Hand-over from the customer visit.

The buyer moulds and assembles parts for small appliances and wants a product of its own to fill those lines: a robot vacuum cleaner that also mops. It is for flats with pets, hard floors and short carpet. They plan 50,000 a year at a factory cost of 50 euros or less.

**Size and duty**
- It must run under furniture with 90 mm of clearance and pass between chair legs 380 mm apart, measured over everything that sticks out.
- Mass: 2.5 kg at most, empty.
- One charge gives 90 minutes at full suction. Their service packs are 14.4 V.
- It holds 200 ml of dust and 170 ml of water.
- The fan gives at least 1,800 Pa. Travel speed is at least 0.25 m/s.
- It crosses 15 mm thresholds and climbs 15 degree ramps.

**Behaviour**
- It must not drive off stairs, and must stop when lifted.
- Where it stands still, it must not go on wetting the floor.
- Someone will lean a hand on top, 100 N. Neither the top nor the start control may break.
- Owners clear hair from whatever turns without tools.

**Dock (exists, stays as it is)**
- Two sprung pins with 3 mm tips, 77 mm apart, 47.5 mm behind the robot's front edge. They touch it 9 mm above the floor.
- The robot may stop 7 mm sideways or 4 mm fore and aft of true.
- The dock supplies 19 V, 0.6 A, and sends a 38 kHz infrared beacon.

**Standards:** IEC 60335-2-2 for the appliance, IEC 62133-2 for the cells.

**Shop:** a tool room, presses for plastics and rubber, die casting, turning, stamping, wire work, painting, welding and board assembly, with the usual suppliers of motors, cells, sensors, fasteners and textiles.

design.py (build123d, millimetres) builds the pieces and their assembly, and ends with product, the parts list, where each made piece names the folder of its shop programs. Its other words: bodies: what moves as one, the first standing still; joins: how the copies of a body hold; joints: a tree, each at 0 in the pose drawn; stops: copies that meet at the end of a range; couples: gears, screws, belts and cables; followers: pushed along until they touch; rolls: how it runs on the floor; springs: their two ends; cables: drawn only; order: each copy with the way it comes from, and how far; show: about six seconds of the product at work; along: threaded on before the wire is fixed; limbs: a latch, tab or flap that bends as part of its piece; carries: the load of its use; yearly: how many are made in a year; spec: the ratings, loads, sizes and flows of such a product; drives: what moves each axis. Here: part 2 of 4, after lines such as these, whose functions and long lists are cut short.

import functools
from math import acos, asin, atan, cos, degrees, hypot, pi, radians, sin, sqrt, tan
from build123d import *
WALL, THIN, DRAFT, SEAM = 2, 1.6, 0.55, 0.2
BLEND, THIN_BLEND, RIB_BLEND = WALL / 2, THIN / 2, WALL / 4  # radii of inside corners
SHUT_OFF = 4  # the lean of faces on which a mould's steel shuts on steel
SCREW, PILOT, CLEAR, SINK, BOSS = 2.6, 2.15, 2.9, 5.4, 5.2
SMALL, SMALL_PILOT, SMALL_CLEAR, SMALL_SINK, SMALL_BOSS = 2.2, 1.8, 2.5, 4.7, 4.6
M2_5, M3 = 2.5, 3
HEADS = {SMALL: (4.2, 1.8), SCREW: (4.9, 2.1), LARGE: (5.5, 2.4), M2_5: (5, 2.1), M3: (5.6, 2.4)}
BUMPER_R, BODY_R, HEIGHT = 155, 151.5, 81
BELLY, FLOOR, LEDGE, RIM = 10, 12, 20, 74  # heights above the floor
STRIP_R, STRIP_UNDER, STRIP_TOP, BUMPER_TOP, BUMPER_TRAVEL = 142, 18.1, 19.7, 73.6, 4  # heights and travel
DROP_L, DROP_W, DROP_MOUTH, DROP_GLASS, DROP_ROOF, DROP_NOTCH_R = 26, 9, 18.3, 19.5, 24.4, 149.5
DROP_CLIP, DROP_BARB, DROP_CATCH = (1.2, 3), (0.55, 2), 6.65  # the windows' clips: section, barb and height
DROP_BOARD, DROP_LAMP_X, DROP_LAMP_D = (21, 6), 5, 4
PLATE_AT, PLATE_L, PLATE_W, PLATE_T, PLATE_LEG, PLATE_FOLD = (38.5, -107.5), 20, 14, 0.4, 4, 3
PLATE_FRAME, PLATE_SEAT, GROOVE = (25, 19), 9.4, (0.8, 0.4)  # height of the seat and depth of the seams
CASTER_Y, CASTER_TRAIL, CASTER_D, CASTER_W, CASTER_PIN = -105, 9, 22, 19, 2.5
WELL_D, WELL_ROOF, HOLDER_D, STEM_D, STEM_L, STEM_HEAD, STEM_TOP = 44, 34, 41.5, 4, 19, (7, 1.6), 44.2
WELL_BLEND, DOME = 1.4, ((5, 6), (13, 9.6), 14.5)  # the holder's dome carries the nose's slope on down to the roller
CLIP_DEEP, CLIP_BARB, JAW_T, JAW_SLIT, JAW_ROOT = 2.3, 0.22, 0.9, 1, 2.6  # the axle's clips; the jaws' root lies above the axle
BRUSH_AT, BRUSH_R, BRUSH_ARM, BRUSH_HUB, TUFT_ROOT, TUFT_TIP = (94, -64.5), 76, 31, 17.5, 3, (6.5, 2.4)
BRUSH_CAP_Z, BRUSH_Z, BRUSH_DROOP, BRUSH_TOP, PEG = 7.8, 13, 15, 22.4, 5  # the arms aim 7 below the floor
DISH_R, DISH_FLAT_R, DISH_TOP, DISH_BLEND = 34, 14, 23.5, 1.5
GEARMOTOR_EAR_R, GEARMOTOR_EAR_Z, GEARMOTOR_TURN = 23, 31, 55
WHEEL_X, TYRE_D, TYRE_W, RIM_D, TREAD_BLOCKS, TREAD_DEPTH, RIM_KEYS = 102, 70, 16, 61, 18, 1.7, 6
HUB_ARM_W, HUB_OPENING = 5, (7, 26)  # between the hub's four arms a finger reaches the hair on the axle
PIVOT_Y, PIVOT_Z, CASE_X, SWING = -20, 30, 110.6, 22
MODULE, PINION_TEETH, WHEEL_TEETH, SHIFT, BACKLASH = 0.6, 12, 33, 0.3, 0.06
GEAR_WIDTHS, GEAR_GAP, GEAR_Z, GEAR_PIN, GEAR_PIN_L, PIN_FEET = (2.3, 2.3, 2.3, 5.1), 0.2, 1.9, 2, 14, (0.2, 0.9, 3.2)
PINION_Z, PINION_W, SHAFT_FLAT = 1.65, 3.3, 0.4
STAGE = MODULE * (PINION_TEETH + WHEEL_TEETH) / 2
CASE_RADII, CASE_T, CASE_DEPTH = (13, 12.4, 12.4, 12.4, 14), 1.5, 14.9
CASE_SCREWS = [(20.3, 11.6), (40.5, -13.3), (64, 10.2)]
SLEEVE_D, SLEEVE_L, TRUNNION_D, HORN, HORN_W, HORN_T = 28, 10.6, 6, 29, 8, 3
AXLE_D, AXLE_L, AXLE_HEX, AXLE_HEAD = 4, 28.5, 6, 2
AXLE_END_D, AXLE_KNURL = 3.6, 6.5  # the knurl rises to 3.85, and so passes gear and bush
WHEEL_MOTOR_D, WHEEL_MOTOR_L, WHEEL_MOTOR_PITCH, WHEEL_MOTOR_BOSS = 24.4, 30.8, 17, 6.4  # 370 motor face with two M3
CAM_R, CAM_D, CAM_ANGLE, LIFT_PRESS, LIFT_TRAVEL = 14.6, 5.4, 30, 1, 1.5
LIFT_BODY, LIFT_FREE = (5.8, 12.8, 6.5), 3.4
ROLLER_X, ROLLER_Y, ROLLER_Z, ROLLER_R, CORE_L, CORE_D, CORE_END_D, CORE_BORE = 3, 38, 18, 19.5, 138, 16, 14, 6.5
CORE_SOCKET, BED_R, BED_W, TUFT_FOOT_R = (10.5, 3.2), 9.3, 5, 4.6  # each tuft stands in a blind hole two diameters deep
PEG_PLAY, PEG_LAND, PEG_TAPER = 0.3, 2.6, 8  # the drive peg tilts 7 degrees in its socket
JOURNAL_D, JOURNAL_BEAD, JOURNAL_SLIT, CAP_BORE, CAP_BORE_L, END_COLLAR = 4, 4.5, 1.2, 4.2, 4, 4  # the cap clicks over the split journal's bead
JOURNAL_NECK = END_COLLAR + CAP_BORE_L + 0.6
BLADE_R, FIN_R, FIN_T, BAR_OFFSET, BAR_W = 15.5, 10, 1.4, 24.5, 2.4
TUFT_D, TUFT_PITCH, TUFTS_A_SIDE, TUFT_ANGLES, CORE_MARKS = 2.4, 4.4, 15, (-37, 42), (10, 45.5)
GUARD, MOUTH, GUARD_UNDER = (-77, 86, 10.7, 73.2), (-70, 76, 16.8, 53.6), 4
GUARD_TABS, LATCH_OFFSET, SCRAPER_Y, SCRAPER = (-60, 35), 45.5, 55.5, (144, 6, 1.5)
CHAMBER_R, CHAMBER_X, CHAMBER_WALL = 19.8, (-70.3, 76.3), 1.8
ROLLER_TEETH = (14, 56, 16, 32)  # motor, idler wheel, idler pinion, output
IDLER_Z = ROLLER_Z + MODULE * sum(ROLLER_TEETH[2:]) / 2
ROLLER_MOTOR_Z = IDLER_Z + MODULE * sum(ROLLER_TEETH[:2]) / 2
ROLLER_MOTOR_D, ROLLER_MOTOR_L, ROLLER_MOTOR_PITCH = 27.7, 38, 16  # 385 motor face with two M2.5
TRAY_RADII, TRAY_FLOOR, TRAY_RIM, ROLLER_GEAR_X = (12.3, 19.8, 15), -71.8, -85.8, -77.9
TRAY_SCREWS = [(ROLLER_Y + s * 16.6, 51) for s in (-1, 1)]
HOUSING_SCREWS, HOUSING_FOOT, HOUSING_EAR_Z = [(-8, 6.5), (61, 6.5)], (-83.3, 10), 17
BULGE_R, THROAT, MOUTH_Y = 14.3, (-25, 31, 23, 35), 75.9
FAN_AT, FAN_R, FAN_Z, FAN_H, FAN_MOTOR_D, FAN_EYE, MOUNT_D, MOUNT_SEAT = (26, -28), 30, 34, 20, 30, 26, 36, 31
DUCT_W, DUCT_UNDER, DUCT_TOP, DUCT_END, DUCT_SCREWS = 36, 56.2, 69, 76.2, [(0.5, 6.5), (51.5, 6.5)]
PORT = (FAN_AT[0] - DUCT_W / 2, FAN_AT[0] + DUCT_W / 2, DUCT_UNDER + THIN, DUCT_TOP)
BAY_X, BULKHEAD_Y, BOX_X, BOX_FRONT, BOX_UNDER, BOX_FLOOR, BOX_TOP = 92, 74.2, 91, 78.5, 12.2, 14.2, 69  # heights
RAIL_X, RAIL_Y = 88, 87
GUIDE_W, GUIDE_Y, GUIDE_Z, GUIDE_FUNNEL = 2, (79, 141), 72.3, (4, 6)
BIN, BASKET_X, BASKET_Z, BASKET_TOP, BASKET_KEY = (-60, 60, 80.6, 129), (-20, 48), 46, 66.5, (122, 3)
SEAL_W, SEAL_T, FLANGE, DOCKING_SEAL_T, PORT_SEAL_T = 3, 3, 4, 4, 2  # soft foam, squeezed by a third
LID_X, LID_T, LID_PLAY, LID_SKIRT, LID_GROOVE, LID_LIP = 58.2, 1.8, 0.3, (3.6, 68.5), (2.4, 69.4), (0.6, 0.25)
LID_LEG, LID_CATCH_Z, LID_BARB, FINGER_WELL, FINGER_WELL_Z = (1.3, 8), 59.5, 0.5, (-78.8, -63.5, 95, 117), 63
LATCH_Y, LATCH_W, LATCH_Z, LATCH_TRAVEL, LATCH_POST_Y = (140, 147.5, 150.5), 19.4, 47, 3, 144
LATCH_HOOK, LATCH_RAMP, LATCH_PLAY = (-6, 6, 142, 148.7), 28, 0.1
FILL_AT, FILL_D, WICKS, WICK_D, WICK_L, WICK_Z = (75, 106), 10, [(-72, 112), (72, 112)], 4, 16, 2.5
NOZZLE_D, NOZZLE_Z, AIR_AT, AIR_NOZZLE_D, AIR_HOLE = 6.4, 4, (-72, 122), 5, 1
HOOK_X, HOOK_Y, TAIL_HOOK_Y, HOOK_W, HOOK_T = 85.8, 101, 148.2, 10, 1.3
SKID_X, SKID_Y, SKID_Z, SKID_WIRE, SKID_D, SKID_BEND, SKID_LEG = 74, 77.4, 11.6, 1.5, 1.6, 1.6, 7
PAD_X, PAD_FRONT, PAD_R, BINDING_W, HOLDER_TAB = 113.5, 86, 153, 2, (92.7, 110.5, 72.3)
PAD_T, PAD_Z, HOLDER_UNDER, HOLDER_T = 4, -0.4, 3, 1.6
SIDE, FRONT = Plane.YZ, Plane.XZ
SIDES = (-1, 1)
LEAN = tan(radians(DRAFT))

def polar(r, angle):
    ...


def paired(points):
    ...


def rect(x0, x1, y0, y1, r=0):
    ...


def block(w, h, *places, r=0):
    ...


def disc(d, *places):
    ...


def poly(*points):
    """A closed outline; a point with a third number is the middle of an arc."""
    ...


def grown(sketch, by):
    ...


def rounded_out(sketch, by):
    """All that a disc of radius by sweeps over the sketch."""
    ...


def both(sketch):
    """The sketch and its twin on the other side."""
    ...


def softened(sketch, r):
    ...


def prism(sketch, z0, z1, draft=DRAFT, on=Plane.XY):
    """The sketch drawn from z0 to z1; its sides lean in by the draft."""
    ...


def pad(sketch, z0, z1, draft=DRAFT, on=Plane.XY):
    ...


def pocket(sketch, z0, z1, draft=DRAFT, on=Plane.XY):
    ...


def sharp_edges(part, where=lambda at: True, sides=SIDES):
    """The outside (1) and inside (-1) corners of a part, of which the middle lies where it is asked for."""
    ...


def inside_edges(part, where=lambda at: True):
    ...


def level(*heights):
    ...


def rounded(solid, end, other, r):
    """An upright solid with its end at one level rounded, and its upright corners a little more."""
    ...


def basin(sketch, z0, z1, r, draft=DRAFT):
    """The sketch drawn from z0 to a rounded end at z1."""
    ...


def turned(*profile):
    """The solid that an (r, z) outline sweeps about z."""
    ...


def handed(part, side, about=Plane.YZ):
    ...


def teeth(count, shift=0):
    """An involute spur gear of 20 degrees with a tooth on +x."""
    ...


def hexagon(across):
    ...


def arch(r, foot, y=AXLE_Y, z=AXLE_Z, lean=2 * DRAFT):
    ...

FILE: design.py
# ---------------------------------------------------------------- sensors, plates and caster

def make_drop_window():
    (t, w), end, top = DROP_CLIP, (DROP_L - SEAM) / 2, DROP_CATCH + 1.8
    with BuildPart() as p:
        pad(block(DROP_L - SEAM, DROP_W - SEAM, r=1.4), 0, 1.2, 0)
        pad(block(DROP_L - 4, 1.1, *[(0, s * (DROP_W - SEAM - 1.1) / 2) for s in SIDES]), 1.2, 3, 0)
        pad(block(1.2, 3, *paired([(DROP_LAMP_X + DROP_LAMP_D / 2 + SEAM + 0.6, 0)])), 1.2, 3, 0)
        # Two clips reach through the roof of the sensor's pocket
        pad(both(rect(end - t, end, -w / 2, w / 2)), 1.2, top)
        pad(both(poly((end - 0.5, DROP_CATCH), (end + DROP_BARB[0], DROP_CATCH), (end + DROP_BARB[0], DROP_CATCH + 0.4), (end - 0.5, top - 0.2))), -DROP_BARB[1] / 2, DROP_BARB[1] / 2, 0, FRONT)
    return p.part


PLATE_BEND, PLATE_RISE = 0.4, WALL + 2 * PLATE_T


def plate_section(folded):
    """One leg of the charging plate, with its tab folded over or still upright."""
    t, r, x, k = PLATE_T, PLATE_BEND, PLATE_L / 2, 1 - sqrt(0.5)
    o, top = r + t, PLATE_RISE
    outer, inner = [(0, 0), (x - o, 0), (x - o * k, o * k, 0), (x, o)], [(x - t, o), (x - t - r * k, t + r * k, 0), (x - o, t), (0, t)]
    if folded:
        end = x - PLATE_FOLD
        return poly(*outer, (x, top - o), (x - o * k, top - o * k, 0), (x - o, top), (end, top), (end, top - t), (x - o, top - t), (x - t - r * k, top - t - r * k, 0), (x - t, top - o), *inner)
    tip = top - o + pi / 2 * (r + t / 2) + PLATE_FOLD - o
    return poly(*outer, (x, tip), (x - t, tip), *inner)


def make_charging_plate(folded=True):
    relief = rect(PLATE_L / 2 - 1.4, PLATE_L, -PLATE_LEG / 2 - 0.6, PLATE_LEG / 2 + 0.6)  # bend reliefs beside the legs
    with BuildPart() as p:
        pad(block(PLATE_L, PLATE_W, r=1) - both(relief), 0, PLATE_T, 0)
        pad(both(plate_section(folded)), -PLATE_LEG / 2, PLATE_LEG / 2, 0, FRONT)
    return p.part


HOLDER_TOP = CASTER_D + 2.6


def make_caster_holder():
    r, axle_z, half = HOLDER_D / 2, CASTER_D / 2, CASTER_W / 2 + 0.5
    (flat_r, low), (mid_r, mid), brim = DOME
    dome = lambda t, top, rib=0: turned((0, low + t - rib), (flat_r - t, low + t - rib), (mid_r - 0.5 * t, mid + 0.9 * t - 0.8 * rib, 0), (r - 0.2 - t, brim + 0.5 * t - 0.3 * rib), (r - t, top), (0, top))
    slot = rect(-half, half, CASTER_TRAIL - axle_z - 0.7, r + 2)
    clips = block(4, 9, *paired([(half + 1.7, CASTER_TRAIL)]), r=1.2)
    with BuildPart() as p:
        add(dome(0, HOLDER_TOP))
        add(Rot(0, 0, 90) * dome(THIN, HOLDER_TOP + 1) - prism(rounded_out(slot, THIN), 0, HOLDER_TOP + 2), mode=Mode.SUBTRACT)
        fillet(inside_edges(p.part, lambda at: at.Z > brim + 2), THIN_BLEND + 0.4)
        fillet(inside_edges(p.part), THIN_BLEND)
        add([s & dome(THIN / 2, HOLDER_TOP) for s in prism(grown(clips, 1), 0, axle_z + 4)])
        pad(clips, axle_z + 3, axle_z - 3.5)
        add([rib & dome(0, HOLDER_TOP, 0.9) - dome(1, HOLDER_TOP + 1) for rib in prism(block(1.4, 17.3, *paired([(4.5, -11.15)])), LEDGE, 0)])
        pad(disc(8), HOLDER_TOP - THIN, WELL_ROOF - 0.8)
        add(basin(slot, 0, HOLDER_TOP - THIN, RIB_BLEND), mode=Mode.SUBTRACT)
        fillet(inside_edges(p.part, level(HOLDER_TOP)), THIN_BLEND)
        pocket(disc(STEM_D - 0.08), WELL_ROOF, HOLDER_TOP, 0)
        # The axle clicks past two barbs into its seat; a slit behind each jaw lets it spring, and its barb runs out toward the clip's stiff end
        pin, end = CASTER_PIN / 2, half + CLIP_DEEP
        throat, back = pin - CLIP_BARB, pin + JAW_T
        seat = poly((-pin - 0.2, -4), (pin + 0.2, -4), (throat, -1.4), (throat, -1), (pin + 0.03, -0.3), (pin + 0.03, 0), (0, pin + 0.03, 0), (-pin - 0.03, 0), (-pin - 0.03, -0.3), (-throat, -1), (-throat, -1.4))
        slits = both(poly((back, -4), (back + JAW_SLIT + 0.2, -4), (back + JAW_SLIT, JAW_ROOT - JAW_SLIT / 2), (back + JAW_SLIT / 2, JAW_ROOT, 0), (back, JAW_ROOT - JAW_SLIT / 2)))
        pocket(Pos(CASTER_TRAIL, axle_z) * (seat + slits), -end, end, 0, SIDE)
        pocket(Pos(0, CASTER_TRAIL) * both(poly((half - 0.3, -throat), (end, -pin), (end, pin), (half - 0.3, throat))), 0, axle_z, 0)
    return p.part


def make_caster_roller():
    r, half, bore = CASTER_D / 2, CASTER_W / 2, CASTER_PIN / 2 + 0.1
    cored = lambda s: [(r - 3.8, s * (half - 0.3)), (r - 3.4, s * 1), (3.4, s * 1), (3.1, s * half), (bore + half * LEAN, s * half)]
    with BuildPart() as p:
        add(turned((r - 1.7, 0.3 - half), (r, 0, 0), (r - 1.7, half - 0.3), *cored(1), (bore, 0), *cored(-1)[::-1]))
    return p.part


def stem_profile():
    r, (head, thick) = STEM_D / 2, STEM_HEAD
    return [(0, -STEM_L), (r - 0.4, -STEM_L), (r, 0.6 - STEM_L), (r, 0), (head / 2, 0), (head / 2, thick - 0.4), (head / 2 - 0.4, thick), (0, thick)]


def make_caster_stem():
    with BuildPart() as p:
        add(turned(*stem_profile()))
    return p.part


# ---------------------------------------------------------------- side brushes

def arm_planes():
    """For each arm of a side brush, a plane square to it whose normal points out and down."""
    droop = radians(BRUSH_DROOP)
    return [Plane((0, 0, BRUSH_Z), x_dir=(cos(radians(a)), sin(radians(a)), 0), z_dir=(*polar(cos(droop), a), -sin(droop))) for a in (0, 120, 240)]


CLICK_Z, TUFT_SEAT = 16, 7


def make_brush_hub(drilled=True):
    r, cap = BRUSH_HUB / 2, BRUSH_CAP_Z
    brim = BRUSH_Z - r * tan(radians(BRUSH_DROOP))
    with BuildPart() as p:
        add(turned((0, cap), (r - 0.6, cap), (r - 0.1, cap + 0.6), (r, brim), (r - 0.3, BRUSH_TOP), (r - 1.8, BRUSH_TOP), (r - 2.1, cap + 3), (4.9, cap + 3), (4.7, BRUSH_TOP), (0, BRUSH_TOP)))
        add([s for on in arm_planes() for s in prism(block(5, 4.6, r=1), r - 0.8, BRUSH_ARM, 0, on)])
        pocket(block(PEG + 0.06, PEG + 0.06), BRUSH_TOP + 1, cap + 4, 0)
        pad(block(PEG + 1, PEG + 1) - block(PEG - 0.7, PEG + 0.06), CLICK_Z - 0.5, CLICK_Z + 0.5, 0)
        if drilled:
            add([s for on in arm_planes() for s in prism(disc(TUFT_ROOT), BRUSH_ARM - TUFT_SEAT, BRUSH_ARM + 1, 0, on)], mode=Mode.SUBTRACT)
    return p.part


def make_side_tuft():
    """It leaves the arm along z. The floor bends it up toward +y, so that its last third lies flat and fans out."""
    droop, root, (wide, thick) = radians(BRUSH_DROOP), TUFT_ROOT + 0.08, TUFT_TIP
    bend = (BRUSH_Z - BRUSH_ARM * sin(droop) - thick / 2) / (1 - cos(droop))
    flat = BRUSH_R - BRUSH_ARM * cos(droop) - bend * sin(droop)
    stations = [(droop * k / 4, 0) for k in range(5)] + [(droop, flat)]
    with BuildPart() as p:
        pad(disc(root), BRUSH_ARM - TUFT_SEAT, BRUSH_ARM, 0)
        for a, run in stations:
            way, out = Vector(0, sin(a), cos(a)), (bend * a + run) / (bend * droop + flat)
            with BuildSketch(Plane(Vector(0, bend * (1 - cos(a)), BRUSH_ARM + bend * sin(a)) + way * run, x_dir=(1, 0, 0), z_dir=way)):
                Ellipse((root + (wide - root) * out) / 2, (root + (thick - root) * a / droop) / 2) if a else Circle(root / 2)
        loft(ruled=True)
    return p.part


def make_side_gearmotor():
    foot = DISH_TOP + WALL
    with BuildPart() as p:
        add(turned((3.6, DISH_TOP), (4.9, DISH_TOP), (4.9, foot), (18.5, foot), (18.5, foot + 14), (16, foot + 14), (16, foot + 27), (4, foot + 27), (4, foot + 28.5), (0, foot + 28.5), (0, foot + 6), (3.6, foot + 6)))
        ears = [(s * GEARMOTOR_EAR_R, 0) for s in SIDES]
        pad(both(rect(17, GEARMOTOR_EAR_R, -3.4, 3.4)) + disc(6.8, *ears) - disc(CLEAR, *ears), GEARMOTOR_EAR_Z, GEARMOTOR_EAR_Z + WALL, 0)
        pad(block(0.6, 2.5, (-11, 0), (11, 0)), foot + 27, foot + 30, 0)
    return p.part


def make_side_output():
    with BuildPart() as p:
        pad(disc(7), BRUSH_TOP + 0.1, DISH_TOP + WALL + 5.9, 0)
        pad(block(PEG, PEG), BRUSH_TOP + 0.1, CLICK_Z - 3, 0)
        pocket(block(PEG + 1, PEG + 1) - block(PEG - 0.8, PEG + 0.5), CLICK_Z - 0.55, CLICK_Z + 0.55, 0)
        chamfer(p.edges().group_by(Axis.Z)[0], 0.6)
    return p.part


def ring(outside, bore, length):
    with BuildPart() as p:
        pad(disc(outside) - disc(bore), 0, length, 0)
    return p.part


def flanged_bush(outside, bore, length, flange):
    with BuildPart() as p:
        add(ring(outside, bore, length))
        pad(disc(flange) - disc(bore), length - BUSH_FLANGE, length, 0)
    return p.part


def pin(d, length):
    with BuildPart() as p:
        pad(disc(d), 0, length, 0)
        chamfer(p.edges().filter_by(GeomType.CIRCLE), d / 10)
    return p.part


# ---------------------------------------------------------------- swing arms; x runs from the pivot to the axle, z outward

GEAR_AXES = [(k * STAGE, 0) for k in range(5)]
CASE_OUT, CASE_BLEND = CASE_DEPTH + CASE_T, CASE_T / 2
BUSH, BUSH_Z, BUSH_FLANGE = (7, AXLE_D + 0.06, 10, 9), -3.6, 1
AXLE_Z0 = GEAR_Z + sum(GEAR_WIDTHS) + 3 * GEAR_GAP
CAM_AT = (-CAM_R * cos(radians(CAM_ANGLE)), CAM_R * sin(radians(CAM_ANGLE)))


def case_outline(inset=0):
    circles = disc(2 * (CASE_RADII[0] - inset))
    for r, at in zip(CASE_RADII[1:], GEAR_AXES[1:]):
        circles += disc(2 * (r - inset), at)
    return circles - disc(SMALL_BOSS, *CASE_SCREWS) if inset else circles + disc(SMALL_BOSS + 0.8, *CASE_SCREWS)


def gear_level(k):
    return GEAR_Z + sum(GEAR_WIDTHS[:k]) + k * GEAR_GAP


@functools.cache
def make_gear_case(side=1):
    axle, middle = GEAR_AXES[-1], CASE_T / 2
    motor_screws = [(0, s * WHEEL_MOTOR_PITCH / 2) for s in SIDES]
    with BuildPart() as p:
        outline = case_outline() + disc(CAM_D, CAM_AT)
        pad(outline, middle, 0, 3)
        pad(outline, middle, CASE_DEPTH, 0.8)
        pad(disc(SLEEVE_D), middle, CASE_T, 5)
        add(rounded(prism(case_outline(CASE_T + 0.05), CASE_T, CASE_DEPTH + 1, -DRAFT)[0], CASE_T, CASE_DEPTH + 1, CASE_BLEND), mode=Mode.SUBTRACT)
        pad(disc(4.6, GEAR_AXES[1]) - disc(WHEEL_MOTOR_D + 0.4), 0, -1.2, 0)
        pad(disc(SLEEVE_D), middle, -SLEEVE_L, 0.8)
        pocket(disc(WHEEL_MOTOR_D + 0.3), 0, -SLEEVE_L - 1, -0.7)
        fillet(inside_edges(p.part, lambda at: level(0)(at) and hypot(at.X, at.Y) < WHEEL_MOTOR_D / 2 + 0.2), CASE_BLEND)
        add([s for k, at in enumerate(GEAR_AXES[1:4]) for s in prism(disc(5, at), 1, gear_level(k) - 0.1)])
        pad(disc(BUSH[0] + 3.4, axle), 1, BUSH_Z + BUSH[2] - BUSH_FLANGE)
        pad(disc(BUSH[0] + 3.4, axle), 0, BUSH_Z)
        fillet(inside_edges(p.part, lambda at: any(hypot(at.X - x, at.Y) < BUSH[0] for x, _ in GEAR_AXES[2:])), CASE_BLEND)
        pocket(disc(HEADS[M3][0] + SEAM, *motor_screws), CASE_T, CASE_T + 1, 0)
        pocket(disc(BUSH[0] - 0.1, axle), middle, CASE_DEPTH, -DRAFT)
        pocket(disc(BUSH[0] - 0.1, axle), middle, BUSH_Z - 1, -DRAFT)
        for at, foot in zip(GEAR_AXES[1:], PIN_FEET):
            pocket(disc(GEAR_PIN + 0.04, at), foot, CASE_DEPTH, 0)
        pocket(disc(WHEEL_MOTOR_BOSS + 0.15) + disc(M3 + 0.3, *motor_screws), -1, CASE_T + 0.1, 0)
        pocket(disc(SMALL_PILOT, *CASE_SCREWS), CASE_DEPTH + 1, CASE_T + 1)
    return handed(p.part, side, Plane.XY)


@functools.cache
def make_gear_lid(side=1):
    horn = rect(-HORN_W / 2, HORN_W / 2, 0, HORN) + disc(HORN_W, (0, HORN))
    root = poly((-HORN_W - 1, 8), (HORN_W + 1, 8), (HORN_W / 2, 19), (-HORN_W / 2, 19))
    lip = (disc(2 * CASE_RADII[0] - 3.1) - disc(2 * CASE_RADII[0] - 5.3)) & rect(-20, 4, -20, 20)
    with BuildPart() as p:
        pad(case_outline() + horn + root, CASE_DEPTH, CASE_OUT, 0)
        pad(horn - disc(2 * CASE_RADII[0] + 0.4), CASE_DEPTH, CASE_OUT - HORN_T, 0)
        pad(lip, CASE_DEPTH, CASE_DEPTH - 1.2, 0)
        pad(disc(TRUNNION_D), CASE_OUT, CASE_OUT + 3, 0)
        add([s for k, at in enumerate(GEAR_AXES[1:3]) for s in prism(disc(5, at), CASE_DEPTH, gear_level(k + 1) + GEAR_WIDTHS[k + 1] + 0.3)])
        pad(disc(5, GEAR_AXES[3]), CASE_OUT, CASE_OUT + 1.8, 0)
        # A tube over the motor's shaft keeps the pinion on its flat
        pad(disc(6.4), CASE_DEPTH, PINION_Z + PINION_W + 0.4, 0.8)
        pocket(disc(3.4), PINION_Z + PINION_W, CASE_OUT + 1.5, 0.8)
        for at, foot in zip(GEAR_AXES[1:], PIN_FEET):
            pocket(disc(GEAR_PIN + 0.04, at), 0, foot + GEAR_PIN_L + 0.1, 0)
        pocket(disc(SMALL_CLEAR, *CASE_SCREWS) + disc(3.6, (0, HORN)), 0, CASE_OUT + 1, 0)
    return handed(p.part, side, Plane.XY)


def make_cluster_gear(stage=0):
    wheel, pinion = GEAR_WIDTHS[stage:stage + 2]
    with BuildPart() as p:
        pad(teeth(WHEEL_TEETH, -SHIFT), 0, wheel, 0)
        pad(teeth(PINION_TEETH, SHIFT), wheel, wheel + GEAR_GAP + pinion + 0.1, 0)
        pocket(disc(GEAR_PIN + 0.12), -1, 9, 0)
    return p.part


def make_axle_gear():
    width = GEAR_WIDTHS[-1]
    with BuildPart() as p:
        pad(teeth(WHEEL_TEETH, -SHIFT), 0, width, 0)
        pad(disc(5.7), 0, BUSH_Z + BUSH[2] + 0.15 - gear_level(3))
        pocket(hexagon(AXLE_HEX + 0.04), width + 1, width - AXLE_HEAD, 0)
        pocket(disc(AXLE_D - 0.06), -6, width, 0)
    return p.part


def beyond_flat(shaft, tight=0):
    """What the flat takes off a motor's D shaft."""
    return rect(-shaft, shaft, (shaft - tight) / 2 - SHAFT_FLAT, shaft)


def make_pinion(count=PINION_TEETH, shaft=2):
    with BuildPart() as p:
        pad(teeth(count, SHIFT) - (disc(shaft - 0.02) - beyond_flat(shaft, 0.02)), 0, PINION_W, 0)
    return p.part


def axle_profile(head_r):
    r, end, tip = AXLE_D / 2, AXLE_END_D / 2, AXLE_HEAD - AXLE_L
    return [(0, tip), (end - 0.4, tip), (end, tip + 0.6), (end, tip + AXLE_KNURL + 0.5), (r, tip + AXLE_KNURL + 1), (r, 0), (head_r, 0), (head_r, AXLE_HEAD), (0, AXLE_HEAD)]


def make_axle():
    with BuildPart() as p:
        add(turned(*axle_profile(AXLE_HEX / 2 - 0.1)))
        pad(hexagon(AXLE_HEX), 0, AXLE_HEAD, 0)
    return p.part


def round_about(count, r, turn=0):
    return [Rot(0, 0, 360 * (k + turn) / count) * Pos(r, 0) for k in range(count)]


def make_wheel_hub():
    """z runs from the wheel's inner face, open between four arms, toward the gear case."""
    boss = CASE_X + BUSH_Z - 0.2 - (WHEEL_X - TYRE_W / 2)
    with BuildPart() as p:
        pad(disc(RIM_D + 0.45) + block(2, 3.2, *round_about(RIM_KEYS, RIM_D / 2 + 0.1)), 0, TYRE_W)
        pocket(disc(RIM_D - 3.4), TYRE_W + 1, WALL, 2 * DRAFT)
        pad(disc(8.8), 1, boss, 2 * DRAFT)
        fillet(inside_edges(p.part, level(WALL)), BLEND)
        pad(block(RIM_D / 2 - 3.5, 1.4, *round_about(4, RIM_D / 4 + 0.8, 0.5)), 1, boss - 3, 2 * DRAFT)
        fillet(inside_edges(p.part, lambda at: hypot(at.X, at.Y) < RIM_D / 2 - 1 and at.Z < boss - 3.1), RIB_BLEND)
        near, far = HUB_OPENING
        quarters = Rot(0, 0, 45) * (disc(2 * far) - block(RIM_D, HUB_ARM_W) - block(HUB_ARM_W, RIM_D))
        pocket(softened(quarters - block(2 * near, 2 * near), BLEND), -1, WALL + 1, 0)
        pocket(disc(AXLE_END_D - 0.03), boss, WALL, 0)
        pocket(disc(AXLE_D + 0.7), boss, WALL + AXLE_KNURL + 0.7, 3)
    return p.part


def make_tyre():
    half, groove = TYRE_W / 2, 3.2
    with BuildPart() as p:
        for side in SIDES:
            row = disc(TYRE_D) - block(2 * TREAD_DEPTH, groove, *round_about(TREAD_BLOCKS, TYRE_D / 2, 0.25 * side + 0.5))
            pad(row, 0, side * half)
        pocket(disc(RIM_D - 0.9) + block(3, 3, *round_about(RIM_KEYS, RIM_D / 2 - 0.5)), -half - 1, half + 1, 0)
    return p.part


def can_motor(d, length, pilot, shaft, pitch, thread):
    with BuildPart() as p:
        add(turned((shaft / 2 + 0.03, 1.4), (pilot / 2, 1.4), (pilot / 2, 0), (d / 2 - 0.8, 0), (d / 2, -0.8), (d / 2, -length), (shaft / 2 + 0.03, -length),
                   (shaft / 2 + 0.03, 3 - length), (d / 2 - 3, 3 - length), (d / 2 - 3, -4.5), (shaft / 2 + 0.03, -4.5)))
        pocket(disc(thread, *[(0, s * pitch / 2) for s in SIDES]), 1, -3.5, 0)
    return p.part


def armature(d, length, shaft, nose, tail, shoulder):
    with BuildPart() as p:
        pad(disc(shaft), -length - tail, nose, 0)
        pocket(beyond_flat(shaft), shoulder, nose, 0)
        pad(disc(d - 7), -4.7, 3.2 - length, 0)
    return p.part


def make_wheel_motor():
    with BuildPart() as p:
        add(can_motor(WHEEL_MOTOR_D, WHEEL_MOTOR_L, WHEEL_MOTOR_BOSS, 2, WHEEL_MOTOR_PITCH, M3))
        pad(disc(22) - disc(3), -WHEEL_MOTOR_L, -WHEEL_MOTOR_L - 1.6, 0)
        pad(block(4, 3, (0, 8), (0, -8)), -WHEEL_MOTOR_L - 1.6, -WHEEL_MOTOR_L - 4, 0)
    return p.part


def make_wheel_rotor():
    with BuildPart() as p:
        add(armature(WHEEL_MOTOR_D, WHEEL_MOTOR_L, 2, 10.5, 5, PINION_Z))
        pad(disc(10), -WHEEL_MOTOR_L - 2.2, -WHEEL_MOTOR_L - 5, 0)
    return p.part


def make_lift_plunger():
    """It points to -z."""
    return slab(2.9, 1.4, LIFT_FREE + 1)


def make_lift_switch():
    top = LIFT_FREE + LIFT_BODY[2]
    with BuildPart() as p:
        pad(block(*LIFT_BODY[:2]), LIFT_FREE, top, 0)
        pocket(block(3, 1.5), LIFT_FREE, LIFT_FREE + 1 + LIFT_TRAVEL, 0)
        pad(block(0.9, 0.5, (0, -5), (0, 0), (0, 5)), top, top + 3, 0)
    return p.part


# ---------------------------------------------------------------- roller, its housing and guard

TRAY_AXES = [(ROLLER_Y, z) for z in (ROLLER_Z, IDLER_Z, ROLLER_MOTOR_Z)]
ROLLER_BUSH, CAP_W, CAP_L = (13, 10.08, 7, 16), 12, 6.6
MOTOR_SEAT_Z, IDLER_PIN_X = ROLLER_MOTOR_Z - ROLLER_MOTOR_D / 2 - 0.1, TRAY_FLOOR - 0.7


def tray_outline(inset=0):
    """Three circles and the tangents between them."""
    right, left = [], []
    for k in (0, 1):
        (r0, r1), (z0, z1) = (r - inset for r in TRAY_RADII[k:k + 2]), (z for _, z in TRAY_AXES[k:k + 2])
        down = (r1 - r0) / (z1 - z0)
        right += [(r * sqrt(1 - down**2), z - r * down) for r, z in ((r0, z0), (r1, z1))]
    right.insert(2, (TRAY_RADII[1] - inset, IDLER_Z, 0))
    left = [(-y, *rest) for y, *rest in right[::-1]]
    hull = Pos(ROLLER_Y, 0) * poly(*right, (0, ROLLER_MOTOR_Z + TRAY_RADII[2] - inset, 0), *left, (0, ROLLER_Z - TRAY_RADII[0] + inset, 0))
    return hull - disc(SMALL_BOSS, *TRAY_SCREWS) if inset else hull + disc(SMALL_BOSS + 0.6, *TRAY_SCREWS)


def chamber():
    x0, x1 = CHAMBER_X
    solid = prism(arch(CHAMBER_R, 0, ROLLER_Y, ROLLER_Z), x0 - 1, x1 + 1, 0, SIDE)[0] & prism(rect(x0 - 0.1, x1 + 0.1, 0, 80), 0, RIM)[0]
    return solid.fillet(CHAMBER_WALL / 2, sharp_edges(solid, lambda at: at.Z > 1))


def throat():
    x0, x1, z0, z1 = THROAT
    return prism(rect(x0, x1, z0, z1, 2), -MOUTH_Y - 1, -ROLLER_Y - 4, on=FRONT)[0]


def make_roller_housing():
    (x0, x1), r, (t0, t1, tz0, tz1) = CHAMBER_X, CHAMBER_R + CHAMBER_WALL, THROAT
    shell = poly((ROLLER_Y - r + 0.1, BELLY), (ROLLER_Y + r - 0.1, BELLY), (ROLLER_Y + r, ROLLER_Z), (ROLLER_Y, ROLLER_Z + r, 0), (ROLLER_Y - r, ROLLER_Z))
    cap_end, foot_x, foot_y = x1 + CAP_L + 0.4, *HOUSING_FOOT
    with BuildPart() as p:
        # Chamber, and the pocket of the roller's bearing cap
        pad(shell, x0 - 1, x1 + CHAMBER_WALL, 0, SIDE)
        pocket(rect(x1 + CHAMBER_WALL, x1 + 9, 0, 80), BELLY - 1, RIM, -DRAFT)
        for end in (BELLY, ROLLER_Z + CAP_W / 2 + CHAMBER_WALL):
            pad(rect(x1, cap_end + THIN, ROLLER_Y - CAP_W / 2 - 2, ROLLER_Y + CAP_W / 2 + 2), ROLLER_Z, end)
        # Throat to the box
        pad(rect(t0 - THIN, t1 + THIN, ROLLER_Y, MOUTH_Y - 1), tz0 - THIN, tz1 + THIN)
        fillet(inside_edges(p.part, lambda at: t0 - WALL < at.X < t1 + WALL), THIN_BLEND)
        pad(rect(t0 - THIN + 0.2, t1 + THIN - 0.2, ROLLER_Y, ROLLER_Y + r - 0.1), ROLLER_Z, tz0 - 1, 0)
        pad(rect(t0 - FLANGE, t1 + FLANGE, MOUTH_Y - 2, MOUTH_Y), tz0 - FLANGE, tz1 + FLANGE)
        fillet(inside_edges(p.part, lambda at: at.Y > MOUTH_Y - 3), THIN_BLEND)
        # Ears
        ears = disc(7.4, *HOUSING_SCREWS) + block(7.4, 12, *[(x, y + 6) for x, y in HOUSING_SCREWS])
        pad(ears, HOUSING_EAR_Z + 2, HOUSING_EAR_Z + 4, 0)
        pad(disc(7.4, HOUSING_FOOT) + rect(foot_x, x0 + 8, foot_y - 3.7, foot_y + 3.7) + rect(x0 + 1, x0 + 8, foot_y, 18), HOUSING_EAR_Z, HOUSING_EAR_Z + 2.4, 2)
        pad(disc(BOSS, HOUSING_FOOT), HOUSING_EAR_Z + 1, HOUSING_EAR_Z + 8)
        # Gear tray on the left end
        pad(tray_outline() + shell, x0, TRAY_FLOOR, 0, SIDE)
        add(prism(tray_outline(), x0, x0 + 1, 0, SIDE)[0] & prism(rect(x0 - 5, x0 + 0.35, 0, 80), ROLLER_Z, MOTOR_SEAT_Z, 0.8)[0])
        pad(tray_outline(), TRAY_FLOOR, TRAY_RIM, on=SIDE)
        tray = prism(tray_outline(1.5), TRAY_FLOOR, TRAY_RIM - 1, -DRAFT)[0]
        add(SIDE.location * rounded(tray, TRAY_FLOOR, TRAY_RIM - 1, CASE_BLEND), mode=Mode.SUBTRACT)
        pad(disc(ROLLER_BUSH[0] + 3.2, TRAY_AXES[0]), TRAY_FLOOR + 1, ROLLER_GEAR_X + 0.3 + BUSH_FLANGE, on=SIDE)
        pad(disc(5, TRAY_AXES[1]), TRAY_FLOOR + 1, ROLLER_GEAR_X + 0.3, on=SIDE)
        fillet([e for e in inside_edges(p.part, lambda at: abs(at.X - TRAY_FLOOR) < 0.01) if e.is_closed], RIB_BLEND)
        add(chamber(), mode=Mode.SUBTRACT)
        add(throat(), mode=Mode.SUBTRACT)
        cap_room = prism(rect(x1 - 2, cap_end, ROLLER_Y - CAP_W / 2 - 0.2, ROLLER_Y + CAP_W / 2 + 0.2), BELLY - 1, ROLLER_Z + CAP_W / 2)[0]
        add(cap_room.fillet(RIB_BLEND, sharp_edges(cap_room, lambda at: at.Z > BELLY)), mode=Mode.SUBTRACT)
        fillet(inside_edges(p.part, lambda at: abs(at.X - x0) < SEAM and IDLER_Z < at.Z < MOTOR_SEAT_Z - 1), RIB_BLEND)
        fillet(inside_edges(p.part, lambda at: at.X > x1 + 1), THIN_BLEND)
        motor_holes = disc(10.2, TRAY_AXES[2]) + disc(2.8, *[(ROLLER_Y + s * ROLLER_MOTOR_PITCH / 2, ROLLER_MOTOR_Z) for s in SIDES])
        pocket(motor_holes + disc(ROLLER_BUSH[0] - 0.08, TRAY_AXES[0]), x0 + 0.5, ROLLER_GEAR_X, 0, SIDE)
        pocket(disc(GEAR_PIN + 0.04, TRAY_AXES[1]), IDLER_PIN_X, ROLLER_GEAR_X, 0, SIDE)
        pocket(disc(SMALL_PILOT, *TRAY_SCREWS), TRAY_RIM - 1, TRAY_FLOOR - 1, on=SIDE)
        pocket(disc(CLEAR, *HOUSING_SCREWS), HOUSING_EAR_Z, HOUSING_EAR_Z + 5, 0)
        pocket(disc(PILOT, HOUSING_FOOT), HOUSING_EAR_Z - 1, HOUSING_EAR_Z + 7)
    return p.part


def make_roller_gear_lid():
    lip = (disc(2 * TRAY_RADII[0] - 3.1, TRAY_AXES[0]) - disc(2 * TRAY_RADII[0] - 5.3, TRAY_AXES[0])) & rect(0, 80, 0, ROLLER_Z - 6)
    with BuildPart() as p:
        pad(tray_outline(), TRAY_RIM, TRAY_RIM - THIN, 0, SIDE)
        pad(lip, TRAY_RIM, TRAY_RIM + 1.2, 0, SIDE)
        pad(disc(6, TRAY_AXES[1]), TRAY_RIM, TRAY_RIM + 0.3, 0, SIDE)
        pad(disc(3, (ROLLER_Y, ROLLER_Z - 4.8)), TRAY_RIM, ROLLER_GEAR_X - ROLLER_GEAR_W - SEAM, on=SIDE)
        pocket(disc(GEAR_PIN + 0.04, TRAY_AXES[1]), TRAY_RIM + 1, IDLER_PIN_X - GEAR_PIN_L - 0.1, 0, SIDE)
        pocket(disc(SMALL_CLEAR, *TRAY_SCREWS), TRAY_RIM - 3, TRAY_RIM + 1, 0, SIDE)
    return p.part


ROLLER_GEAR_W, ROLLER_GEAR_STEP, IDLER_W = 4, 4.4, 3

def make_idler_gear():
    with BuildPart() as p:
        pad(teeth(ROLLER_TEETH[2], SHIFT), -0.1, ROLLER_GEAR_STEP, 0)
        pad(teeth(ROLLER_TEETH[1], -SHIFT), ROLLER_GEAR_STEP, ROLLER_GEAR_STEP + IDLER_W, 0)
        pocket(disc(GEAR_PIN + 0.12), -1, 9, 0)
    return p.part


def make_roller_gear():
    gap = 0.3
    hub = -gap - ROLLER_BUSH[2]
    with BuildPart() as p:
        pad(teeth(ROLLER_TEETH[3], -SHIFT), 0, ROLLER_GEAR_W, 0)
        pad(disc(9.96), 0, hub, 0)
        fillet(inside_edges(p.part, level(0)), gap)
        add(basin(block(PEG + PEG_PLAY, PEG + PEG_PLAY, r=0.6), hub, 1.5, 0.4) + basin(disc(14.5) - disc(9), ROLLER_GEAR_W + 1, 2, BLEND, 0), mode=Mode.SUBTRACT)
    return p.part


def core_radius(z):
    return CORE_D / 2 - (CORE_D - CORE_END_D) * abs(z) / CORE_L


def tuft_places():
    """Along the core and round it from +x: two rows, each a V, with gaps where the guard's bars pass."""
    reach = (TUFTS_A_SIDE - 0.5) * TUFT_PITCH
    apex, end = TUFT_ANGLES
    row = [(s * z, apex + (end - apex) * z / reach) for k in range(TUFTS_A_SIDE) for s in SIDES if abs((z := (k + 0.5) * TUFT_PITCH) - BAR_OFFSET) > 3]
    return [(z, a + turn) for turn in (0, 180) for z, a in row]


def tuft_plane(z, angle):
    return Plane((0, 0, z), x_dir=(0, 0, 1), z_dir=(cos(radians(angle)), sin(radians(angle)), 0))


def core_socket(grow=0):
    d = CORE_SOCKET[0]
    return disc(d + grow) & rect(-9, 9, -9, d / 2 - 0.9 + grow / 2)


def core_hollow(side):
    """The D socket for an end piece, and the bore behind it."""
    end, floor = side * CORE_L / 2, side * (CORE_L / 2 - CORE_SOCKET[1])
    return prism(core_socket(), end, floor)[0] + prism(disc(CORE_BORE), floor, side * 1)[0]


def tuft_bed():
    """The scalloped rib that the row of tufts on +x stands in."""
    seats = disc(BED_W, *[((BED_R - 1.1) * sin(radians(a)), z) for z, a in tuft_places() if a < 90])
    return [s & prism(disc(2 * BED_R), -CORE_L, CORE_L, 0)[0] for s in prism(seats, 0, BED_R + 1, on=SIDE)]


def make_roller_core(drilled=True):
    half = CORE_L / 2
    with BuildPart() as p:
        add(Rot(0, 0, 90) * turned((0, -half), (CORE_END_D / 2, -half), (CORE_D / 2, 0), (CORE_END_D / 2, half), (0, half)))
        pad(block(FIN_T, 2 * FIN_R), 1 - half, half - 1, 0)
        add([s for z in CORE_MARKS for side in SIDES for s in prism(block(THIN, 5, (0, side * z)), core_radius(z) - 0.5, CORE_D, 0, SIDE)], mode=Mode.SUBTRACT)
        add([Rot(0, 0, turn) * s for s in tuft_bed() for turn in (0, 180)])
        add([core_hollow(side) for side in SIDES], mode=Mode.SUBTRACT)
        if drilled:
            add([s for z, a in tuft_places() for s in prism(disc(TUFT_D), TUFT_FOOT_R, CORE_D, 0, tuft_plane(z, a))], mode=Mode.SUBTRACT)
    return p.part


def make_roller_tuft():
    root, tip = TUFT_D / 2 + 0.04, ROLLER_R - 1
    with BuildPart() as p:
        add(turned((0, TUFT_FOOT_R), (root, TUFT_FOOT_R), (root, BED_R), (2.1, tip - 0.3), (0, tip)))
    return p.part


def make_roller_blade():
    half, root = CORE_L / 2 - 0.2, CORE_D / 2 + 0.1
    with BuildPart() as p:
        pad(rect(-FIN_T / 2 - 1, FIN_T / 2 + 1, root, FIN_R + 1.2) + rect(-0.7, 0.7, root, BLADE_R), -half, half, 0)
        pocket(block(FIN_T, 2 * FIN_R), 1 - CORE_L / 2, CORE_L / 2 - 1, 0)
        for side in SIDES:
            pocket(rect(-3, 3, FIN_R + 1.2, BLADE_R + 1), side * BAR_OFFSET - 2, side * BAR_OFFSET + 2, 0)
    return p.part


def make_roller_end(driven=True):
    """z runs outward from the core's end."""
    collar, neck, tip, r, bead = END_COLLAR, JOURNAL_NECK, 10, JOURNAL_D / 2, JOURNAL_BEAD / 2
    with BuildPart() as p:
        add(turned((0, 0), (5.8, 0), (5.7, collar - 0.5), (3.8, collar), (0, collar)))
        pad(core_socket(0.09), 0, -3, 0)
        if driven:
            pad(block(PEG, PEG, r=0.6), collar, collar + PEG_LAND, 0)
            pad(block(PEG, PEG, r=0.6), collar + PEG_LAND, tip, PEG_TAPER)
            pocket(disc(2), 0, tip - 1.5, 0)
        else:
            add(turned((0, collar), (3, collar), (3, collar + 0.3), (r, collar + 0.3), (r, neck), (bead, neck + 0.25), (bead, neck + 0.5), (r - 0.2, tip), (0, tip)))
            pocket(block(JOURNAL_SLIT, JOURNAL_BEAD + 1), tip + 1, collar + 0.6)
        pocket(disc(6.2, (0, -0.3)), -4, collar - WALL)
    return p.part


def make_bearing_cap():
    with BuildPart() as p:
        pad(block(CAP_W, CAP_W, r=1), 0, CAP_L)
        pocket(disc(CAP_BORE), -1, CAP_L, 0)
        pocket(disc(JOURNAL_BEAD + 0.8), CAP_L + 1, CAP_BORE_L, 0)
        pocket(disc(2, *round_about(4, 5.3, 0.5)), CAP_L + 1, 1.5, 0)
    return p.part


def make_roller_motor():
    with BuildPart() as p:
        add(can_motor(ROLLER_MOTOR_D, ROLLER_MOTOR_L, 10, 2.3, ROLLER_MOTOR_PITCH, M2_5))
        pad(block(0.6, 3, (-10, 0), (10, 0)), -ROLLER_MOTOR_L, -ROLLER_MOTOR_L - 4, 0)
    return p.part


def make_roller_rotor():
    shoulder = CHAMBER_X[0] - ROLLER_GEAR_X + ROLLER_GEAR_STEP
    return armature(ROLLER_MOTOR_D, ROLLER_MOTOR_L, 2.3, shoulder + PINION_W - 0.1, 1, shoulder)


GUARD_LATCHES = [ROLLER_X + s * LATCH_OFFSET for s in SIDES]
CLIP_Y, CLIP_TOP, CLIP_W, CLIP_BARB_X = (67.4, 73), 24, 20.5, (6.8, 9.2)


def over_guard(lift):
    """All that lies above the guard's underside, raised by lift."""
    _, _, y0, y1 = GUARD
    z = GUARD_UNDER + lift
    profile = poly((-20, z + 4.6), (y0, z + 4.6), (y0 + 4.6, z), (60, z), (67, z + 1.1, 0), (y1, z + 4.2), (100, z + 4.2), (100, 60), (-20, 60))
    return prism(profile, -120, 120, 0, SIDE)[0]


def clip_taper(x):
    """A latch of the guard narrows toward its bend."""
    return prism(block(CLIP_W, 40, (x, CLIP_Y[0])), GUARD_UNDER, CLIP_TOP + 1, SHUT_OFF)[0]


def make_roller_guard():
    (x0, x1, y0, y1), (m0, m1, n0, n1), (c0, c1) = GUARD, MOUTH, CLIP_Y
    bars = [ROLLER_X + s * BAR_OFFSET for s in SIDES]
    rim = rect(x0, x1, y0, y1) - rect(x0 + THIN, x1 - THIN, y0 + THIN, y1 - THIN) - rect(x0 - 1, x0 + 3, n0 - 1, 62)
    with BuildPart() as p:
        pad(rect(x0, x1, y0, y1), GUARD_UNDER - 1, FLOOR, 0)
        add(over_guard(THIN), mode=Mode.SUBTRACT)
        pad(rim, GUARD_UNDER, BELLY)
        pad(rect(x0 + 1, x1 - 1, y0 + 0.1, y0 + 1.5) + block(8, 1.5, *[(x, y0 + 0.75) for x in GUARD_TABS]), BELLY - 1, FLOOR, 0)
        pad(rect(m0, m1, n0 - THIN, n0) + rect(m0, m1, n1 + 3.8, n1 + 5.4), GUARD_UNDER + 1, BELLY)
        pad(rect(m0, m1, n1, n1 + 4), GUARD_UNDER + 1, GUARD_UNDER + 4, 0)
        pad(block(BAR_W, n1 - n0 + 1, *[(x, (n0 + n1) / 2) for x in bars]), GUARD_UNDER + 1, GUARD_UNDER + BAR_W, 0)
        pad(block(THIN, 8, (CHAMBER_X[1] + 5, ROLLER_Y)), GUARD_UNDER + 1, ROLLER_Z - CAP_W / 2)
        # End ribs meet the chamber's end walls: the left one is cut to the gear tray, the right one reaches up to the bearing cap
        tray = prism(disc(2 * (TRAY_RADII[0] + SEAM), TRAY_AXES[0]), m0 + 1, x0, 0, SIDE)[0]
        add(prism(rect(m0 - THIN - 0.2, m0, n0 - THIN, n1 + 5.4), GUARD_UNDER + 1, BELLY)[0] - tray)
        pad(rect(m1, m1 + THIN + 0.2, n0 - THIN, n1 + 5.4), GUARD_UNDER + 1, BELLY)
        pad(rect(m1 + 0.5, m1 + THIN + 0.1, ROLLER_Y - CAP_W / 2, ROLLER_Y + CAP_W / 2), BELLY, ROLLER_Z - CAP_W / 2 - SEAM, 0)
        roots = lambda at: level(GUARD_UNDER + THIN)(at) and at.Y > n0 and (at.Y > n1 + 5 or not m0 - 1 < at.X < m1 + 1 and at.X < x1 - 1)
        fillet(inside_edges(p.part, roots), RIB_BLEND)
        fillet(inside_edges(p.part, lambda at: n0 - WALL < at.Y < n0 - 1 and abs(at.X - ROLLER_X) < 1), RIB_BLEND)
        pocket(disc(2 * CHAMBER_R, (ROLLER_Y, ROLLER_Z)) & rect(n1, y1, 0, BELLY), m0, m1, 0, SIDE)
        add(over_guard(0), mode=Mode.INTERSECT)
        add([s - over_guard(GROOVE[1]) for s in prism(block(GROOVE[0], y1 - n1 + 1, *[(x, (n1 + y1 + 1) / 2) for x in (m0 - GROOVE[0] / 2, m1 + GROOVE[0] / 2)]), 0, BELLY, 0)], mode=Mode.SUBTRACT)
        pocket(rect(*MOUTH) - block(BAR_W, 60, *[(x, ROLLER_Y) for x in bars]), 0, GUARD_UNDER + THIN + 0.01, 0)
        pocket(block(SCRAPER[0], SCRAPER[2] - 0.2, (ROLLER_X, SCRAPER_Y)), 0, GUARD_UNDER + 2.8, 0)
        pad(block(8, 4, *[(x, y0 - 0.5) for x in GUARD_TABS]), FLOOR, FLOOR + THIN, 0)
        # Two hairpin latches, each with a finger tab and two barbs
        for x in GUARD_LATCHES:
            pocket(rect(x - 13.5, x + 13.5, c0 + 1.2, y1 + 1), 0, FLOOR, 0)
            add(basin(rect(x - 13, x + 13, c0, c1), GUARD_UNDER + 1, CLIP_TOP, WALL)[0] & clip_taper(x) & over_guard(0.4))
            add(basin(rect(x - 13, x + 13, c0 + 1.25, c1 - 1.25), 0, CLIP_TOP - 1.3, 0.7), mode=Mode.SUBTRACT)
            pad(rect(x - 6.5, x + 6.5, c1 - 1, c1 + 3, 0.9), BELLY - 1.7, BELLY - 0.2, 0)
            for side in SIDES:
                pad(poly((c1 - 0.5, FLOOR + SEAM), (c1 + 1.1, FLOOR + SEAM), (c1 + 1.1, FLOOR + 0.8), (c1 - 0.5, FLOOR + 4)), x + side * CLIP_BARB_X[0], x + side * CLIP_BARB_X[1], 0, SIDE)
    return p.part


def make_scraper():
    with BuildPart() as p:
        pad(block(SCRAPER[0] - 0.4, SCRAPER[1], r=0.5), 0, SCRAPER[2], 0)
    return p.part


def frame_seal(opening, width=FLANGE, thickness=DOCKING_SEAL_T):
    x0, x1, z0, z1 = opening
    with BuildPart() as p:
        pad(block(x1 - x0 + 2 * width, z1 - z0 + 2 * width, r=1) - block(x1 - x0, z1 - z0, r=1), 0, thickness, 0)
    return p.part


# ---------------------------------------------------------------- fan and duct

def make_fan():
    scroll = disc(2 * FAN_R, (0, 0)) + rect(0, FAN_R + 6, FAN_R - 15, FAN_R)
    inside = disc(2 * FAN_R - 3) + rect(0, FAN_R + 7, FAN_R - 13.5, FAN_R - 1.5)
    with BuildPart() as p:
        pad(scroll, 0, FAN_H, 0)
        pad(disc(FAN_MOTOR_D), 0, -15, 0)
        pocket(inside, 1.5, FAN_H - 1.5, 0)
        pocket(disc(FAN_EYE), FAN_H - 2, FAN_H + 1, 0)
        pocket(disc(3.06), 2, -14, 0)
        pocket(disc(18), -3, -12, 0)
    return p.part


def make_impeller():
    with BuildPart() as p:
        pad(disc(3), -13.8, 6, 0)
        pad(disc(17), -3.2, -11.8, 0)
        pad(disc(48), 2.5, 3.5, 0)
        pad(block(13, 0.9, *[place * Rot(0, 0, 35) for place in round_about(9, 17.5)]), 3.5, FAN_H - 4, 0)
        pad(disc(48) - disc(FAN_EYE), FAN_H - 4, FAN_H - 3, 0)
    return p.part


def make_fan_mount():
    bore, seat = FAN_MOTOR_D / 2 - 0.35, MOUNT_SEAT - FAN_Z
    with BuildPart() as p:
        add(turned((bore, -12), (MOUNT_D / 2 - 0.1, -12), (MOUNT_D / 2 + 0.15, seat), (MOUNT_D / 2 + 4, seat), (MOUNT_D / 2 + 4, 0), (bore, 0)))
    return p.part


def make_fan_seal():
    return ring(DUCT_W + 2, FAN_EYE, 3)


def duct_outline(grow, end):
    x, y = FAN_AT
    r = DUCT_W / 2 + grow
    return poly((x - r, end), (x - r, y), (x, y - r, 0), (x + r, y), (x + r, end))


def make_duct():
    x0, x1, z0, _ = PORT
    with BuildPart() as p:
        pad(duct_outline(THIN + 0.1, DUCT_END - 1), DUCT_UNDER, DUCT_TOP)
        pad(rect(x0 - FLANGE, x1 + FLANGE, DUCT_END - 2, DUCT_END), z0 - FLANGE, DUCT_TOP)
        pad(disc(7, *DUCT_SCREWS) + block(DUCT_SCREWS[1][0] - DUCT_SCREWS[0][0], 7, (FAN_AT[0], DUCT_SCREWS[0][1])), DUCT_UNDER, DUCT_UNDER + WALL, 0)
        add(basin(duct_outline(0.1, DUCT_END + WALL), DUCT_TOP + 1, z0, THIN_BLEND), mode=Mode.SUBTRACT)
        pocket(disc(FAN_EYE, FAN_AT) + disc(CLEAR, *DUCT_SCREWS), DUCT_UNDER - 1, DUCT_UNDER + 3, 0)
    return p.part


def make_duct_lid():
    x0, x1, _, _ = PORT
    with BuildPart() as p:
        pad(duct_outline(THIN, DUCT_END - 1), DUCT_TOP, DUCT_TOP + THIN, 0)
        pad(rect(x0 - FLANGE, x1 + FLANGE, DUCT_END - 2.1, DUCT_END - 0.1), DUCT_TOP, DUCT_TOP + FLANGE)
        pad(duct_outline(-0.1, DUCT_END - 3) - duct_outline(-1.2, DUCT_END), DUCT_TOP, DUCT_TOP - 1.2, 0)
    return p.part


# ---------------------------------------------------------------- dust and water box, pad holder and pad

def box_outline(inset=0):
    return disc(2 * (BODY_R - inset)) & rect(inset - BOX_X, BOX_X - inset, BOX_FRONT + inset, 200)


LATCH_FIT = LATCH_PLAY - (LATCH_Z - LATCH_TRAVEL - BOX_FLOOR) * LEAN


def latch_guide():
    """Its draft opens it to a close fit at the latch's foot."""
    (y0, y1, _), half = LATCH_Y, LATCH_W / 2 + LATCH_FIT
    return rect(-half - 2, half + 2, y0 - LATCH_FIT, y1 + LATCH_FIT, RIB_BLEND) + rect(-half - 2, half + 2, y1 - 2, y1 + LATCH_FIT) + rect(-half - 0.1, half + 0.1, y1 - 1, 160)


def hook_notches(grow=0):
    """The two places at the sides where the pad holder hooks on."""
    return both(rect(HOOK_X - 3 - grow, 100, HOOK_Y - HOOK_W / 2 - 1 - grow, HOOK_Y + HOOK_W / 2 + 1 + grow, BLEND + grow))


def hook_places():
    """Each hook of the pad holder: x points outward from its inner face."""
    return [Pos(HOOK_X, HOOK_Y), Pos(-HOOK_X, HOOK_Y) * Rot(0, 0, 180), Pos(0, TAIL_HOOK_Y) * Rot(0, 0, 90)]


def at_hooks(sketch):
    with BuildSketch() as s, Locations(*hook_places()):
        add(sketch)
    return s.sketch


def inlet():
    x0, x1, z0, z1 = THROAT
    return prism(rect(x0, x1, z0, z1, 2), -BOX_FRONT + 1, -BOX_FRONT - 4, 0, FRONT)[0]


def make_box(drilled=True):
    wall = 2.05
    tank = box_outline(wall) - hook_notches(wall) - rect(BIN[0] - THIN, BIN[1] + THIN, 0, BIN[3] + THIN) - rect(-14, 14, LATCH_Y[0] - LATCH_FIT - wall, 160)
    ribs = block(1.8, 5, (BASKET_X[1] - 6, BIN[2] + 1.5), (BASKET_X[0] + 6, BIN[3] - 1.5), (BASKET_X[1] - 6, BIN[3] - 1.5))
    with BuildPart() as p:
        pad(box_outline() - at_hooks(rect(-0.1, 10, -HOOK_W / 2 - 1, HOOK_W / 2 + 1)), BOX_UNDER, BOX_FLOOR, 0)
        pad(box_outline() - latch_guide() - hook_notches(), BOX_FLOOR, BOX_TOP)
        pad(rect(1 - RAIL_X, RAIL_X - 1, BOX_FRONT, PAD_FRONT), BOX_UNDER, BELLY, 0)
        add(basin(tank, BOX_TOP, BOX_FLOOR, BLEND) + basin(rect(*BIN, 3), BOX_TOP, BOX_FLOOR, BLEND), mode=Mode.SUBTRACT)
        pad(ribs, BOX_FLOOR, BASKET_Z)
        pad(block(1.9, 5, *[(x, BIN[3] - 1.5) for x in (BASKET_X[0] - 0.8, BASKET_X[1] + 0.8)]), BOX_FLOOR, BASKET_Z + 10)
        # A basket that is put in the wrong way round stands on this rib with its key
        pad(rect(BASKET_X[1] + 0.3, BASKET_X[1] + 2.6, BIN[2] - 1, BIN[2] + BIN[3] - BASKET_KEY[0] + 4), BOX_FLOOR, BASKET_Z + 12)
        fillet(inside_edges(p.part, lambda at: abs(at.X) < BIN[1] and BIN[2] < at.Y < BIN[3] and at.Z > BOX_FLOOR - 1), RIB_BLEND)
        pad(disc(4.5, (0, LATCH_POST_Y)), BOX_FLOOR, LATCH_Z - LATCH_TRAVEL)
        pad(disc(WICK_D + 3.4, *WICKS), BOX_FLOOR, BOX_FLOOR + 3, 0)
        pad(disc(NOZZLE_D, *WICKS), BOX_UNDER, NOZZLE_Z)
        pad(disc(AIR_NOZZLE_D, AIR_AT), BOX_UNDER, HOLDER_UNDER)
        pocket(disc(WICK_D - 0.3, *WICKS), NOZZLE_Z, BOX_FLOOR + 4)
        pocket(disc(AIR_HOLE + 1.4, AIR_AT), BOX_FLOOR + 1, HOLDER_UNDER + 1.4)
        pocket(disc(AIR_HOLE, AIR_AT), HOLDER_UNDER, BOX_FLOOR, 0)
        pocket(rect(PORT[0], PORT[1], BOX_FRONT - 1, BIN[2] + 2), BOX_TOP + 1, PORT[2])
        add(inlet(), mode=Mode.SUBTRACT)
        if drilled:
            pocket(disc(SKID_D, *paired([(SKID_X, SKID_Z)])), 1 - BOX_FRONT, -BOX_FRONT - SKID_LEG + 0.5, 0, FRONT)
    return p.part


DECK_TOP, BIN_MIDDLE = BOX_TOP + WALL, (BIN[2] + BIN[3]) / 2


def guide_groove(grow=0):
    """The groove on top of the box, with a funnel at the front."""
    (y0, y1), (wide, long), half = GUIDE_Y, GUIDE_FUNNEL, GUIDE_W / 2 + SEAM + grow
    right = [(wide + grow, y0 - 1), (wide + grow, y0), (half, y0 + long), (half, y1 + 0.3)]
    return poly(*right, *[(-x, y) for x, y in right[::-1]])


def make_box_deck():
    inset = (BOX_TOP - BOX_FLOOR) * LEAN
    with BuildPart() as p:
        pad(box_outline(inset), BOX_TOP, BUMPER_TOP)
        pocket(box_outline(inset + 1.25), BUMPER_TOP + 1, DECK_TOP)
        fillet(inside_edges(p.part, lambda at: at.Y > BIN[2] + 1), RIB_BLEND)
        pad((rect(BIN[0] - THIN - 1.4, BIN[1] + THIN + 1.4, BIN[2] + 2, BIN[3] + THIN + 1.4) - rect(BIN[0] - THIN - 0.15, BIN[1] + THIN + 0.15, 0, BIN[3] + THIN + 0.15)), BOX_TOP, BOX_TOP - 1.5, 0)
        pad(guide_groove(THIN) & rect(-9, 9, BIN[3] + 3.4, 160), DECK_TOP, BUMPER_TOP, 0)
        pocket(guide_groove(), DECK_TOP, RIM, 0)
        # The well for a finger under the lid's tab, and the tongues for its legs
        pad(rounded_out(rect(*FINGER_WELL, 3), THIN), BOX_TOP, FINGER_WELL_Z - THIN)
        add(basin(rect(*FINGER_WELL, 3), DECK_TOP, FINGER_WELL_Z, THIN_BLEND), mode=Mode.SUBTRACT)
        pad(block(THIN, LID_LEG[1] + 4, *paired([(LID_X + THIN / 2, BIN_MIDDLE)])), BOX_TOP, LID_CATCH_Z)
        pocket(bin_mouth(0) + disc(FILL_D, FILL_AT), BOX_TOP - 2, RIM, 0)
        pocket(bin_mouth(-0.25), DECK_TOP, DECK_TOP - 0.3, 40)
        pocket(grown(rect(*LATCH_HOOK), LATCH_PLAY), BOX_TOP - 1, RIM + 1, 0)
    return p.part


def bin_mouth(inset):
    return rect(inset - LID_X, LID_X - inset, BIN[2] + inset, BIN[3] - inset, 5 - inset)


def make_lid_seal():
    (deep, z), (thick, over) = LID_GROOVE, LID_LIP
    root, rise = deep - 1.2, 0.4
    with BuildPart() as p:
        pad(bin_mouth(root), z, DECK_TOP - 0.1, 0)
        slope = degrees(atan((root + over) / rise))
        lip = prism(bin_mouth(root), z, z + rise, -slope)[0] + prism(bin_mouth(-over), z + rise, z + rise + thick, 0)[0]
        add(lip - prism(bin_mouth(root), z + thick, z + rise + thick, -slope)[0])
        pocket(bin_mouth(deep + 0.1), z - 1, DECK_TOP, 0)
    return p.part


def make_box_lid():
    (_, _, y0, y1), (wide, foot), (t, w), top = BIN, LID_SKIRT, LID_LEG, DECK_TOP + LID_T
    plate, leg = rect(-LID_X - 3, LID_X + 3, y0 - 0.08, y1 + 3, 3), LID_X - LID_PLAY
    well_y = sum(FINGER_WELL[2:]) / 2
    with BuildPart() as p:
        pad(plate + rect(FINGER_WELL[1] - 4.5, -LID_X, well_y - 8, well_y + 8, 3), DECK_TOP, top, 0)
        # Skirt, the flange that keeps the seal in its groove, and the ribs that back the basket's seal
        pad(bin_mouth(LID_GROOVE[0]) - bin_mouth(wide), DECK_TOP, foot, 0)
        pad(bin_mouth(LID_PLAY) - bin_mouth(wide), LID_GROOVE[1], foot, 0)
        pad(block(2, y1 - y0 - 5, *[(x, BIN_MIDDLE) for x in (BASKET_X[0] + 0.7, BASKET_X[1] - 0.7)]), DECK_TOP, foot, 0)
        # Snap legs, ramped both ways: each lets go at about 10 N
        pad(block(t, w, *paired([(leg - t / 2, BIN_MIDDLE)])), foot, LID_CATCH_Z - 3)
        reach, z = LID_PLAY + LID_BARB, LID_CATCH_Z + LID_PLAY
        pad(both(poly((leg - 0.3, z + 0.3), (leg + reach, z - reach), (leg + reach, z - reach - 0.4), (leg - 0.3, LID_CATCH_Z - 2.8))), 1 - BIN_MIDDLE - w / 2, w / 2 - BIN_MIDDLE - 1, 0, FRONT)
        # The guide's groove between two rails
        pad(guide_groove(THIN) & plate, top, BUMPER_TOP, 0)
        pad(guide_groove(THIN) & bin_mouth(wide - 0.5), DECK_TOP, DECK_TOP - 0.8, 0)
        pocket(guide_groove(), GUIDE_Z - 0.3, RIM, 0)
    return p.part


BASKET = (*BASKET_X, BIN[2] + 1.35, BIN[3] - 0.15)
